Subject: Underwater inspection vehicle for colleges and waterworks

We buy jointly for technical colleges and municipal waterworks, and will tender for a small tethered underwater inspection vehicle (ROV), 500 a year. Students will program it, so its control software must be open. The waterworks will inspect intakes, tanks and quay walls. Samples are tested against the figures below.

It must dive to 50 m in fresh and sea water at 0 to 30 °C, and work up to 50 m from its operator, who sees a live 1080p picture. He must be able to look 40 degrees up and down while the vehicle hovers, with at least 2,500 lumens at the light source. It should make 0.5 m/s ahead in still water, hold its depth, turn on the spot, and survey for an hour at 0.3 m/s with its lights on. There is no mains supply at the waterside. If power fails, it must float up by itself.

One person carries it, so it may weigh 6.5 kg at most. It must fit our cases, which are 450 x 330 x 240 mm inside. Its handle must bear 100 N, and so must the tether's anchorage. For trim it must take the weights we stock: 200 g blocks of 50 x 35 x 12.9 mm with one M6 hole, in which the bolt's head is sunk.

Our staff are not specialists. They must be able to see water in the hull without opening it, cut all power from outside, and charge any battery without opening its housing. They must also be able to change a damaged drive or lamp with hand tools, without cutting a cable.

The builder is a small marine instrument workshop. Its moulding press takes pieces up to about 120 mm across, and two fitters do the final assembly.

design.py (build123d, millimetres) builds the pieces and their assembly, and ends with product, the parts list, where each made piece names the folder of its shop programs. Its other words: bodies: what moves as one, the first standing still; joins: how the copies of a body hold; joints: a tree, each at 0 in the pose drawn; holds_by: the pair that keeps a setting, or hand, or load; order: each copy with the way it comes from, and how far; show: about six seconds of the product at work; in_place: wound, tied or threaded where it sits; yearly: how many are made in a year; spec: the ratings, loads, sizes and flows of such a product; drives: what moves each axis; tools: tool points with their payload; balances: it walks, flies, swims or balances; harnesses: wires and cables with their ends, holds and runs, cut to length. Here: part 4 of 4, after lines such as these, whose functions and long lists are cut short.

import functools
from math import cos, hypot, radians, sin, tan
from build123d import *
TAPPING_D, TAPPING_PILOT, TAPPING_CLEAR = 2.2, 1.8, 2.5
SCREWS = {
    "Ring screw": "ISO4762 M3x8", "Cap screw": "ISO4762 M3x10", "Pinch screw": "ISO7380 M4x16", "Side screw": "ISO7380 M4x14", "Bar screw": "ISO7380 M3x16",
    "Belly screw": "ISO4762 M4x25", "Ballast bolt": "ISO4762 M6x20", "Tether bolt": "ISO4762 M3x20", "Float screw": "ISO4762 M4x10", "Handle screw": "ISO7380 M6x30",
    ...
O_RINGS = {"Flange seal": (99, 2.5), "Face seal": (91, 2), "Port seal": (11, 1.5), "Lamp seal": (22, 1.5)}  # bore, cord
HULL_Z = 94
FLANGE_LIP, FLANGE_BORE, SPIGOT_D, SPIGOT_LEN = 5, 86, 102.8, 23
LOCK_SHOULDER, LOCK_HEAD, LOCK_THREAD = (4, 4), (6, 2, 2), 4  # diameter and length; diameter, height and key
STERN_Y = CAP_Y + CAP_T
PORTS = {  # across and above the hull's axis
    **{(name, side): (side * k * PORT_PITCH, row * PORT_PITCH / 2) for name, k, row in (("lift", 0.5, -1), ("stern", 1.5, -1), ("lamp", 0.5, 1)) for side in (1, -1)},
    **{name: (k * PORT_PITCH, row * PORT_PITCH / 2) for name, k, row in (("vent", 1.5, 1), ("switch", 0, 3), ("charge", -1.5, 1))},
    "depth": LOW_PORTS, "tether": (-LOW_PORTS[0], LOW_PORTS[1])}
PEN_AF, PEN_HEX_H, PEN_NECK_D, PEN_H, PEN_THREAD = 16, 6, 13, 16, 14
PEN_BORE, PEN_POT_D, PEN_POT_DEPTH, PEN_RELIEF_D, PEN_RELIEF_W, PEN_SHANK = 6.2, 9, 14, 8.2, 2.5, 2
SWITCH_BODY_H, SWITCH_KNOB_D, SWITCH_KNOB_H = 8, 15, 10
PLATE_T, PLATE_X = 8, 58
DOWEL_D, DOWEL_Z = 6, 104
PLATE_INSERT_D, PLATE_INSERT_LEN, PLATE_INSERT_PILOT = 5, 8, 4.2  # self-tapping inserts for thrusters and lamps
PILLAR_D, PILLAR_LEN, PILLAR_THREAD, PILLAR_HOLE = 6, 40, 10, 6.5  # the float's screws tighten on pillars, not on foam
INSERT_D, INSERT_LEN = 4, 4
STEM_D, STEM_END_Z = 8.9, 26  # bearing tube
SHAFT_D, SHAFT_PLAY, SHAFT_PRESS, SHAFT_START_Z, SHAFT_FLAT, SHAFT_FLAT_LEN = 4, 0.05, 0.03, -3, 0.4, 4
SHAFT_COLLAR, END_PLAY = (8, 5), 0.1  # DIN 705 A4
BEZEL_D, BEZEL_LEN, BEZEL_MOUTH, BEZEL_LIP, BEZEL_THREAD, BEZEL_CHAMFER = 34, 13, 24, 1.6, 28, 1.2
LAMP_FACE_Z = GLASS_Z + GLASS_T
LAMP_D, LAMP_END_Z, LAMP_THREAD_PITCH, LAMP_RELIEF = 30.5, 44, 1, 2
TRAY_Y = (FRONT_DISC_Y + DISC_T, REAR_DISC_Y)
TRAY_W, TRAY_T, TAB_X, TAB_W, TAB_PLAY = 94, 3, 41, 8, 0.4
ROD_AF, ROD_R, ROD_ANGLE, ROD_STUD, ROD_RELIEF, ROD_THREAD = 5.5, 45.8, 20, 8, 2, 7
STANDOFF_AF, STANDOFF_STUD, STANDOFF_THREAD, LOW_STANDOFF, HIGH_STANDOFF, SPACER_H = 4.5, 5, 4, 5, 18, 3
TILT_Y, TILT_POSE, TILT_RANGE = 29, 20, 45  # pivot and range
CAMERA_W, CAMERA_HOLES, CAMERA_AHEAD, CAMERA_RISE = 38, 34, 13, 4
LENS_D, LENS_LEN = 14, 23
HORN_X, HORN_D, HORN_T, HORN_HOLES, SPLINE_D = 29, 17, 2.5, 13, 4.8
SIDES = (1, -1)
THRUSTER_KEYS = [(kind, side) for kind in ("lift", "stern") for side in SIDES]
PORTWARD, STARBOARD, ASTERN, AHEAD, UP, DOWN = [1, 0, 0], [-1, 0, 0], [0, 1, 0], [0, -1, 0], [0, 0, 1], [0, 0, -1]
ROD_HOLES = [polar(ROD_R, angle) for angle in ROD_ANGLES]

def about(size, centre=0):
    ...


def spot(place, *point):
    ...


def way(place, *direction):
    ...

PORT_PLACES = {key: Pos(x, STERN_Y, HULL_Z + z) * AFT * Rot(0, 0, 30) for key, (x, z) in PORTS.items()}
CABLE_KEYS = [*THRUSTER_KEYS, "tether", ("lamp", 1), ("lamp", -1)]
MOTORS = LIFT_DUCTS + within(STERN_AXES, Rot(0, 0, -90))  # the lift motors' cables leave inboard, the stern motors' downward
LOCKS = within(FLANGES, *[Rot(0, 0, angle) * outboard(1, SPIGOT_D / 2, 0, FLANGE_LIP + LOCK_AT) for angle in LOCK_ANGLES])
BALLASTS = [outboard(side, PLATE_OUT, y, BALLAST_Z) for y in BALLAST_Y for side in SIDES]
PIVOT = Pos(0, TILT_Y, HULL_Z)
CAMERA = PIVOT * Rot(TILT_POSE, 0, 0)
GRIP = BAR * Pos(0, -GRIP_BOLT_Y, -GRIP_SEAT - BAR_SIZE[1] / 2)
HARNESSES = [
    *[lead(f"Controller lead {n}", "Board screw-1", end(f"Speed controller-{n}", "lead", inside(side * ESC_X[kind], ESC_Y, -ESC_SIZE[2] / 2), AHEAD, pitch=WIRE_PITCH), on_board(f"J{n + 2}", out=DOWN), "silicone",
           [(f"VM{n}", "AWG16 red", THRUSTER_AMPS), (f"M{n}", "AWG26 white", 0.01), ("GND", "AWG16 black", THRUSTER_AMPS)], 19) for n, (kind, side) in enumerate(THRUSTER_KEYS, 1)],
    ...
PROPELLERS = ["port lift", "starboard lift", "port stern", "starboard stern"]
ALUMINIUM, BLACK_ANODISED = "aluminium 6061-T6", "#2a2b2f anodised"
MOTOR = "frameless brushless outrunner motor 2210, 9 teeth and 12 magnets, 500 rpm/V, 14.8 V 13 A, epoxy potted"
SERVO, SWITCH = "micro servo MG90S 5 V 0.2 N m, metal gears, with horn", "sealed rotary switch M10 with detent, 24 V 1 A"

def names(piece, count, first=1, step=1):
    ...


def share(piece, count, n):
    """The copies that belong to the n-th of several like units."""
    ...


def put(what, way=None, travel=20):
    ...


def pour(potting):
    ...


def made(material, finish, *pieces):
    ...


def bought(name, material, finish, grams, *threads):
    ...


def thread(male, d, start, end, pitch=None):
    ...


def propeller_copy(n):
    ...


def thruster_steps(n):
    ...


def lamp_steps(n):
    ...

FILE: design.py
def both_sides(piece, count, travel=30, inward=False, first=1):
    """Copies that alternate between port and starboard."""
    return [put(names(piece, count // 2, first + k, 2), [-side if inward else side, 0, 0], travel) for k, side in enumerate(SIDES)]


def cable_end_path(port):
    """Out of the cap, forward between cradle and belly plate, and out through the window on its own side; the tether comes straight from astern."""
    (x, rise), (aft, beside, under, window_y, window_z) = PORTS[port], CABLE_END_WAY
    if port == "tether":
        return [[0, aft, 0]]
    side = port[1]
    return [[0, aft, 0], [side * beside - x, 0, under - HULL_Z - rise], [0, window_y - STERN_Y - aft, 0], [0, 0, window_z - under], [side * PLATE_X, 0, 0]]


def at_ports(piece, cabled):
    """The seals or nuts of the ports that have a penetrator, or of the others."""
    return [f"{piece}-{n}" for n, port in enumerate(PORTS, 1) if (port in CABLE_KEYS) == cabled]


PORT_POTTINGS = [*names("Cable potting", 4), "Tether potting-1", *names("Lamp cable potting", 2)]
PACK_PATH = [[0, 0, -8.5], [0, 12, 0], [0, 0, -20], [0, 24.5, 0], [0, 0, -70]]  # under its stop, out of the front cradle, then through the belly plate
CABLE_END_WAY = (50, 47.5, 38.5, 180, 54)  # aft of the cap, place in the corner under the cradle, and place in the window

TRAY_PATH = [[0, -11, 0], [0, 0, 130]]  # off the penetrators' stems, then up out of the cradles
BULKHEAD_THREAD = thread(True, 10, -PEN_SHANK - PEN_RELIEF_W, -PEN_THREAD)
PIECES = {
    **made("PC", "clear", "Hull tube", "Dome"),
    **made(ALUMINIUM, BLACK_ANODISED, "Flange", "Dome ring", "Rear cap", "Penetrator", "Hull cradle", "Cap bracket", "Tether bar", "Lamp body", "Lamp bezel", "Lamp cap", "Rotor cap"),
    **made(ALUMINIUM, "aluminium", "Reflector", "Tie rod", "Pack stop"),
    **made("aluminium 5052-H32", BLACK_ANODISED, "Lift mount", "Stern mount"),
    **made("aluminium 5052-H32", "aluminium", "Tray", "Rear disc", "Deck"),
    **made("stainless steel 304", "black paint", "Front disc"),
    **made("HDPE", "#26272a plastic", "Side plate", "Belly plate"),
    **made("PVC", "#26272a plastic", "Hull clamp"),
    **made("PC", "black plastic", "Duct", "Motor base", "Nose cone", "Right propeller", "Left propeller"),
    **made("PA12", "#26272a plastic", "Lamp clamp", "Tether post", "Tether cap", "Servo mount", "Camera cradle"),
    **made("stainless steel 316", "polished stainless steel", "Handle", "Rotor shaft"),
    **made("foam", "#ee2a20 paint", "Float"),  # rigid polyurethane buoyancy foam of 0.2 g/cm3 and 295 g, good to 90 m, sealed under its paint
    **made("FR4", "green plastic", "Power board"),
    **{piece: {"bought": standard, "material": "stainless steel 316", "finish": "stainless steel"} for piece, standard in {
        **SCREWS, "Ballast nut": "ISO7040 M6", "Lamp nut": "ISO10511 M3", "Side washer": "ISO7089 M4", "Bracket washer": "ISO7089 M4", "Bar washer": "ISO7089 M3"}.items()},
    **{piece: {"bought": f"ORING {bore}x{cord}", "material": "rubber NBR"} for piece, (bore, cord) in O_RINGS.items()},
    **{piece: bought("wide washer ISO 7093 M3, A4", "stainless steel 316", "stainless steel", 0.35) for piece in ("Lug washer", "Lamp washer", "Tether washer")},
    "Pinch washer": bought("small washer ISO 7092 M4, A4", "stainless steel 316", "stainless steel", 0.14),
    "Lock screw": bought("low-head shoulder screw M3, shoulder 4 x 4, A4, with locking patch", "stainless steel 316", "stainless steel", 1, thread(True, 3, 0, -LOCK_THREAD)),
    "Plate sleeve": bought("spacer sleeve 4.3 x 6 x 8, A4", "stainless steel 316", "stainless steel", 0.9),
    "Foot insert": {"bought": f"INSERT M3x{INSERT_LEN}"},
    "Port nut": {"bought": "ISO4035 M10", "material": ALUMINIUM, "finish": BLACK_ANODISED},
    "Plate insert": bought("self-tapping threaded insert for plastics M3, 5 x 8, A4", "stainless steel 316", "stainless steel", 0.7,
                           thread(True, PLATE_INSERT_D, 0, -PLATE_INSERT_LEN, -1), thread(False, 3, 0, -PLATE_INSERT_LEN)),
    "Float pillar": bought("round spacer M4 x 40, male-female, 6 across, with flats", ALUMINIUM, BLACK_ANODISED, 3,
                           thread(True, 4, 0, -PILLAR_THREAD), thread(False, 4, PILLAR_LEN, PILLAR_LEN - PILLAR_THREAD - 1)),
    "Handle sleeve": bought("spacer sleeve 6.4 x 10 x 16", ALUMINIUM, BLACK_ANODISED, 2),
    "Tether boot": bought("bend relief boot for 4 mm cable, 22 long, with collar", "rubber EPDM", "black rubber", 1.2),
    "Glide strip": bought("adhesive-lined nylon edging for 3 mm sheet, 103 long", "PA6", "black plastic", 0.8),
    "Bezel ring": bought("flat silicone ring 21.5 x 26 x 2", "silicone", "#19c9a0 rubber", 0.4),
    "Insulating ring": bought("flat silicone ring 18 x 21 x 2", "silicone", "white rubber", 0.2),
    "Float washer": bought("wide washer ISO 7093 M4, A4", "stainless steel 316", "stainless steel", 0.8),
    "Handle washer": bought("wide washer ISO 7093 M6, A4", "stainless steel 316", "stainless steel", 2.8),
    "Cross dowel": bought("cross dowel nut M4, 6 x 8, A4", "stainless steel 316", "stainless steel", 1.2, thread(False, 4, (0, DOWEL_D / 2, 0), (0, -DOWEL_D / 2, 0))),
    "Ballast": bought("coated lead ballast weight 200 g, 50 x 35 x 12.9", "lead", "#3a3c42 paint", 200),
    "Cable potting": bought("marine epoxy potting resin", "resin", "black plastic", 1),
    "Nose potting": bought("marine epoxy potting resin, nose cone", "resin", "black plastic", 7),
    "Tether potting": bought("marine epoxy potting resin, tether", "resin", "black plastic", 1.3),
    "Lamp cable potting": bought("marine epoxy potting resin, lamp lead", "resin", "black plastic", 1.3),
    "Gland potting": bought("marine epoxy potting resin, gland", "resin", "black plastic", 0.3),
    "Depth sensor": bought("depth and temperature sensor MS5837-30BA in an M10 bulkhead, I2C, 5 V", ALUMINIUM, "#b3201c anodised", 8, BULKHEAD_THREAD),
    "Vent": bought("pressure relief valve M10, opens at 0.3 bar; its cap unscrews for the vacuum test", ALUMINIUM, "#2448a0 anodised", 13, BULKHEAD_THREAD),
    "Charging socket": bought("two-pole charging socket 5 A in an M10 bulkhead, with sealed screw cap", ALUMINIUM, BLACK_ANODISED, 13, BULKHEAD_THREAD),
    "Clamp lining": bought("self-adhesive ribbed EPDM strip 12 x 2.5, 50 Shore A, 109 long", "rubber EPDM", "black rubber", 2),
    "Cradle tape": bought("self-adhesive nylon glide strip 15 x 0.8, 158 long", "PA6", "black plastic", 2.1),
    "Wire grommet": bought("silicone sleeve grommet 3 x 4 x 4.5", "silicone", "black rubber", 0.05),
    "Power switch": bought(SWITCH, ALUMINIUM, "#b3201c anodised", 7, BULKHEAD_THREAD),
    "Switch knob": bought(SWITCH, ALUMINIUM, "#b3201c anodised", 6),
    "Stator": bought(MOTOR, "copper", "copper", 24),
    "Magnet ring": bought(MOTOR, "stainless steel 430", "dark grey paint", 17),
    "Sleeve bearing": bought("flanged polymer plain bearing 4 x 5.5 x 4, underwater grade: fibre-filled PPS with solid lubricant", "PPS-GF40", "grey plastic", 0.13),
    "Shaft collar": bought("shaft collar DIN 705 A, 4 x 8 x 5, A4", "stainless steel 316", "stainless steel", 1.4, thread(False, 2.5, (SHAFT_COLLAR[0] / 2, 0, 0), (SHAFT_D / 2, 0, 0))),
    "Lamp LED": bought("power LED XHP70 12 V 12 W 1500 lm on a notched 20 mm metal-core board", ALUMINIUM, "#e9e8b0 plastic", 2),
    "Lamp driver": bought("constant-current LED driver module 22 mm, 12 to 24 V, 1 A, PWM dimming, thermal fold-back at 55 C", "FR4", "green plastic", 3),  # water cools the lamp; in air it dims
    "Lamp glass": bought("toughened glass disc 26.5 x 3", "glass", "clear", 4.1),
    "Battery": bought("lithium-polymer battery pack 4S 14.8 V 9 Ah with protection board, balancer, thermistor and a one-way charging port", "PVC", "#2450a8 plastic", 740),
    "Battery strap": {**bought("hook-and-loop strap 15 x 260", "fabric", "black fabric", 3), "flexible": True},
    "Speed controller": bought("reversible brushless speed controller 30 A, 2 to 4 cells, sensorless, with stall cut-off, bullet sockets, its own shunt and an I2t current limit set to 13 A for 10 s and 6 A without end", "FR4", "#1c3f8c plastic", 8),
    "Computer": bought("single-board computer Raspberry Pi 3B+, 5 V 4 W", "FR4", "green plastic", 45),
    "Flight controller": bought("open-source flight controller, Pixhawk class, 36 x 36, with gyro and compass, 5 V 1 W", "ABS", "dark grey plastic", 20),
    "Ethernet hub": bought("three-port 100 Mbit Ethernet module with power pass-through, 5 V 0.7 W", "FR4", "blue plastic", 9),
    "Modem": bought("Ethernet-over-powerline modem module, 5 V 2 W", "FR4", "green plastic", 10),
    "Camera": bought("network camera module 2 MP 1080p, 38 x 38, M12 lens, 5 V 1.5 W", "FR4", "#26272a plastic", 22),
    "Tilt servo": bought(SERVO, "ABS", "#30304a plastic", 12),
    "Servo horn": bought(SERVO, ALUMINIUM, "aluminium", 2, *[thread(False, 2, (HORN_X + HORN_T, 0, z), (HORN_X, 0, z)) for z in about(HORN_HOLES)]),
    "Idler bush": bought("brass spacer sleeve 2.4 x 3.5 x 3.5", "brass C360", "brass", 0.15),
    "Foam liner": bought("self-adhesive foam sheet 66 x 145 x 1", "foam", "black foam", 1),
    "Foam bumper": bought("self-adhesive foam pad 50 x 24 x 2", "foam", "black foam", 0.3),
    "Stop pad": bought("self-adhesive foam pad 50 x 8 x 2", "foam", "black foam", 0.1),
    "Leak probe": bought("self-adhesive leak sensor probe", "FR4", "white plastic", 0.5),
    "Damping pad": bought("double-sided damping foam pad 30 x 30 x 2", "foam", "grey foam", 0.5),
    "Module spacer": bought("nylon spacer 2.7 x 5 x 3", "PA6", "white plastic", 0.05),
    **{piece: bought(f"hexagon spacer M2.5 x {length}, male-female", "brass C360", "brass", grams, thread(True, 2.5, 0, -stud), thread(False, 2.5, length, length - STANDOFF_THREAD))
       for piece, length, stud, grams in (("Low standoff", LOW_STANDOFF, TRAY_T, 0.7), ("High standoff", HIGH_STANDOFF, STANDOFF_STUD, 2.7))},
}
for fastener in ("Side screw", "Side washer", "Lamp screw", "Lamp washer", "Lug screw", "Lug washer", "Pinch screw", "Pinch washer", "Thruster screw", "Stern screw"):
    PIECES[fastener]["finish"] = "blackened steel"
# Collar, propeller, foot, thruster, stern, side, belly, lug, pinch, cap, bracket, bar and handle screws, the bracket and tether bolts and the pillars' studs carry a nylon locking patch
PIECES["Strut screw"].update(grams=0.3, threads=[thread(True, TAPPING_D, -1.1, -9.5, -0.8)])
PIECES["Penetrator"]["threads"] = [BULKHEAD_THREAD]
PIECES["Lamp bezel"]["threads"] = [thread(False, BEZEL_THREAD, BEZEL_LEN, LAMP_FACE_Z, LAMP_THREAD_PITCH)]
PIECES["Lamp body"]["threads"] = [thread(True, BEZEL_THREAD, LAMP_FACE_Z, BEZEL_LEN - LAMP_RELIEF, LAMP_THREAD_PITCH)]
PIECES["Tie rod"]["threads"] = [thread(True, 3, TRAY_Y[1] - TRAY_Y[0] + ROD_RELIEF, TRAY_Y[1] - TRAY_Y[0] + ROD_STUD)]
PIECES["Flange"]["threads"] = [thread(False, 3, (x, y, FLANGE_LIP + SPIGOT_LEN), (x, y, FLANGE_LIP + SPIGOT_LEN - ROD_THREAD)) for x, y in ROD_HOLES]

product = {
    "name": "Four-thruster inspection ROV",
    "yearly": 500,
    "pieces": PIECES,
    "bodies": {
        "vehicle": ["Hull tube-1"],
        **{f"{name} rotor": [propeller_copy(n), *[f"{piece}-{n}" for piece in ("Rotor cap", "Rotor shaft", "Magnet ring", "Shaft collar", "Collar screw")], *share("Propeller screw", 2, n)]
           for n, name in enumerate(PROPELLERS, 1)},
        "camera": ["Servo horn-1", "Camera cradle-1", "Camera-1", *names("Horn screw", 2), *names("Camera screw", 4)],
        "knob": ["Switch knob-1"]},
    "joins": [
        *[join for n in (1, 2) for join in ([f"Clamp lining-{n}", f"Hull clamp-{n}", "glue"], [f"Cradle tape-{n}", f"Hull cradle-{n}", "glue"])],
        *[[potting, penetrator, "glue"] for potting, penetrator in zip(PORT_POTTINGS, names("Penetrator", 7))],
        *[join for n in range(1, 5) for join in (
            [f"Nose potting-{n}", f"Nose cone-{n}", "glue"], [f"Stator-{n}", f"Motor base-{n}", "glue"],
            [f"Magnet ring-{n}", f"Rotor cap-{n}", "glue"], [f"Rotor shaft-{n}", f"Rotor cap-{n}", "press"], [f"Speed controller-{n}", "Tray-1", "glue"],  # thermal tape
            *[[bush, f"Motor base-{n}", "press"] for bush in share("Sleeve bearing", 2, n)], *[[insert, f"Duct-{n}", "press"] for insert in share("Foot insert", 4, n)])],  # the knurled inserts are melted in
        *[join for n in (1, 2) for join in (
            [f"Lamp clamp-{n}", f"Lamp body-{n}", "clamp"], [f"Gland potting-{n}", f"Lamp cap-{n}", "glue"],
            [f"Wire grommet-{n}", f"Lamp body-{n}", "glue"], [f"Lamp LED-{n}", f"Lamp body-{n}", "glue"], [f"Lamp driver-{n}", f"Lamp body-{n}", "glue"])],
        *[[strap, held, "tie"] for strap in names("Battery strap", 2) for held in ("Battery-1", "Tray-1")],
        ["Damping pad-1", "Deck-1", "glue"], ["Flight controller-1", "Damping pad-1", "glue"], ["Leak probe-1", "Rear disc-1", "glue"],
        ["Foam liner-1", "Tray-1", "glue"], ["Foam bumper-1", "Battery-1", "glue"], ["Stop pad-1", "Pack stop-1", "glue"],
        *[join for n in (1, 2) for join in ([f"Glide strip-{n}", "Front disc-1", "glue"], [f"Handle sleeve-{n}", "Float-1", "glue"])]],
    "joints": [
        *[{"name": name, "type": "hinge", "on": "vehicle", "moves": f"{name} rotor", "at": spot(motor, 0, 0, STEM_END_Z), "axis": way(motor, 0, 0, 1)} for name, motor in zip(PROPELLERS, MOTORS)],
        {"name": "camera tilt", "type": "hinge", "on": "vehicle", "moves": "camera", "at": spot(PIVOT, 0, 0, 0), "axis": PORTWARD, "range": [-TILT_RANGE - TILT_POSE, TILT_RANGE - TILT_POSE]},
        {"name": "power", "type": "hinge", "on": "vehicle", "moves": "knob", "at": spot(PORT_PLACES["switch"], 0, 0, SWITCH_BODY_H), "axis": ASTERN, "range": [0, 90], "holds_by": ["Power switch-1", "Switch knob-1"]}],
    "drives": [  # 500 rpm/V gives 0.019 N m/A: 6 A without end for 13 N of thrust, 13 A for 10 s for 29 N
        *[{"joint": name, "by": [f"Stator-{n}", f"Magnet ring-{n}"], "rated": 0.11, "peak": 0.25, "speed": 33000, "brake": False} for n, name in enumerate(PROPELLERS, 1)],
        {"joint": "camera tilt", "by": ["Tilt servo-1", "Servo horn-1"], "rated": 0.06, "peak": 0.2, "speed": 400, "brake": False}],
    "tools": [{"on": "Camera-1", "at": spot(CAMERA, 0, -CAMERA_AHEAD - LENS_LEN, CAMERA_RISE), "payload_kg": 0}],
    "balances": True,  # swims: 5.48 kg with wiring on 5.62 l, centre of buoyancy 22.9 above and 1.3 ahead of the centre of mass
    "harnesses": HARNESSES,
    "order": [
        *[step for n in range(1, 5) for step in thruster_steps(n)], *lamp_steps(1), *lamp_steps(2),
        # Each penetrator is slid onto its cable and potted at the bench; the tether's boot is threaded on first.
        *[{"group": f"cable end {n}", "steps": [put(f"Penetrator-{n}"), pour(potting)]} for n, potting in enumerate(PORT_POTTINGS, 1)],
        {"group": "camera head", "steps": [
            put("Servo mount-1"), put(["Tilt servo-1", "Servo horn-1"], UP), put(names("Servo screw", 2), STARBOARD, 10),
            put("Camera cradle-1", way(CAMERA, 0, -1, 0), 30), put(names("Horn screw", 2), PORTWARD), put("Idler bush-1", STARBOARD), put("Idler screw-1", STARBOARD),
            put("Camera-1", way(CAMERA, 0, -1, 0)), put(names("Camera screw", 4), way(CAMERA, 0, -1, 0)), put("Front disc-1", ASTERN), put(names("Mount screw", 2), ASTERN),
            put("Glide strip-1", UP), put("Glide strip-2", DOWN)]},
        {"group": "cap", "steps": [
            put("Rear cap-1"), put(at_ports("Port seal", False), ASTERN), put(["Depth sensor-1", "Vent-1", "Charging socket-1"], ASTERN), put(["Power switch-1", "Switch knob-1"], ASTERN),
            put(at_ports("Port nut", False), AHEAD), put(names("Cap bracket", 2), ASTERN), put(names("Bracket washer", 2), ASTERN), put(names("Bracket bolt", 2), ASTERN)]},
        {"group": "upper deck", "steps": [
            put("Deck-1"), put(names("Module spacer", 8), UP), put(["Ethernet hub-1", "Modem-1"], UP), put(names("Module screw", 8), UP), put("Damping pad-1", UP), put("Flight controller-1", UP)]},
        {"group": "tray", "steps": [
            put("Tray-1"), put(names("Low standoff", 8), UP), put(names("Speed controller", 4), DOWN), put("Foam liner-1", DOWN),
            put("Pack stop-1", UP), put(names("Stop screw", 2), UP), put("Stop pad-1", DOWN),
            put(["Power board-1", "Computer-1"], UP, 30), put(names("Board screw", 4), UP), put(names("High standoff", 4), UP), put("@upper deck", UP), put(names("Deck screw", 4), UP)]},
        {"group": "electronics", "steps": [
            put("Flange-2"), put(share("Flange seal", 2, 2), AHEAD), put("Face seal-2", ASTERN),
            put("Rear disc-1", AHEAD), put("Leak probe-1", AHEAD), put(names("Tie rod", 4), AHEAD), put("@tray", AHEAD, 210), put("@camera head", AHEAD), put(names("Disc screw", 4), AHEAD)]},
        {"group": "pack", "steps": [put("Battery-1"), put("Foam bumper-1", AHEAD)]},
        {"group": "bow", "steps": [
            put("Flange-1"), put(share("Flange seal", 2, 1), ASTERN), put("Face seal-1", AHEAD), put("Dome-1", AHEAD), put("Dome ring-1", AHEAD, 60), put(names("Ring screw", 8), AHEAD)]},
        {"group": "float", "steps": [
            put("Float-1"), put(names("Handle sleeve", 2), UP), put(share("Handle washer", 2, 1), UP), put("Handle-1", UP), put(share("Handle washer", 2, 2), DOWN, 60), put(names("Handle screw", 2), DOWN, 80)]},
        *[{"group": f"cradle {n}", "steps": [put(f"Hull cradle-{n}"), put(f"Cradle tape-{n}", UP, 60)]} for n in (1, 2)],
        *[{"group": f"clamp {n}", "steps": [put(f"Hull clamp-{n}"), put(f"Clamp lining-{n}", DOWN, 60)]} for n in (1, 2)],
        put("Belly plate-1"), put(names("Cross dowel", 4, 5), UP), *both_sides("Side plate", 2), *both_sides("Belly screw", 4),
        *both_sides("Cross dowel", 4), *both_sides("Cross dowel", 4, first=9), put(names("Float pillar", 4), UP), *both_sides("Plate insert", 16), *both_sides("Plate sleeve", 4),
        put("@cradle 1", UP, 130), put("@cradle 2", UP, 130), put("@cap", ASTERN, 40), *both_sides("Side washer", 6), *both_sides("Side screw", 6),
        *[put(f"@thruster {n}", [side, 0, 0]) for n, (_, side) in enumerate(THRUSTER_KEYS, 1)], *both_sides("Thruster screw", 12, 90), *both_sides("Stern screw", 4, 90),
        put("@lamp 1", PORTWARD), put("@lamp 2", STARBOARD), *both_sides("Lug washer", 4), *both_sides("Lug screw", 4),
        # The potted penetrators pass the side plates' windows and enter the cap from astern. The tray is not in yet, so their nuts lie open.
        put(at_ports("Port seal", True), ASTERN), *[{"put": [f"@cable end {n}"], "path": cable_end_path(port)} for n, port in enumerate(CABLE_KEYS, 1)], put(at_ports("Port nut", True), AHEAD),
        {"put": ["@electronics"], "path": TRAY_PATH}, put(names("Cap screw", 4), ASTERN), put(names("Bracket screw", 4), ASTERN, 30),
        put("Tether bar-1", DOWN, 40), *both_sides("Bar washer", 4), *both_sides("Bar screw", 4),
        *[put(what, way(GRIP, 0, 0, -1), 25) for what in ("Tether post-1", "Tether boot-1", "Tether cap-1", names("Tether washer", 2), names("Tether bolt", 2))],
        # Service: with float, vent cap and rear lock screws off and the pinch screws slackened by three turns, a blade in the flange's notches starts the tube, which slides forward with the dome.
        # The tray stays in line on the cap's brackets, and the pack comes out downward. To change a thruster or lamp, unplug the tray and lift it off the cap, which stays in the frame.
        {"put": ["@pack"], "path": PACK_PATH}, {"put": names("Battery strap", 2), "in_place": "wound"},
        put("Hull tube-1", AHEAD, 300), put("@bow", AHEAD, 50), *[put(f"Lock screw-{n}", way(lock, 0, 0, 1), 50) for n, lock in enumerate(LOCKS, 1)],
        put("@clamp 1", UP, 60), put("@clamp 2", UP, 60), put(names("Pinch washer", 4), UP), put(names("Pinch screw", 4), UP, 30),
        put("@float", UP, 70), put(names("Float washer", 4), UP), put(names("Float screw", 4), UP, 30),
        *both_sides("Ballast", len(BALLASTS)), *both_sides("Ballast bolt", len(BALLASTS)), *both_sides("Ballast nut", len(BALLASTS), 8, inward=True)],
    "show": [
        {"move": {"power": 90}, "seconds": 0.4}, {"light": True, "seconds": 0.4},
        {"move": {"port lift": 1080, "starboard lift": -1080, "camera tilt": TILT_RANGE - TILT_POSE}, "seconds": 1.5, "steady": True},  # dive
        {"move": {"port stern": 1440, "starboard stern": -1440, "camera tilt": -TILT_POSE}, "seconds": 1.7, "steady": True},  # run ahead
        {"move": {"port stern": 2160, "starboard stern": -720}, "seconds": 1, "steady": True},  # turn
        {"move": {"port lift": 0, "starboard lift": 0, "camera tilt": -TILT_RANGE - TILT_POSE}, "seconds": 1.5, "steady": True}],  # surface
    "spec": {"size": [290, 360, 210], "grams": 5000, "volts": 14.8, "ip": 68,
             "loads": [{"on": "Handle-1", "newtons": 100, "way": UP}, {"on": "Tether cap-1", "newtons": 100, "way": ASTERN},
                       *[{"on": f"Duct-{n}", "newtons": 29, "way": way(motor, 0, 0, -1)} for n, motor in enumerate(MOTORS, 1)]]},
}
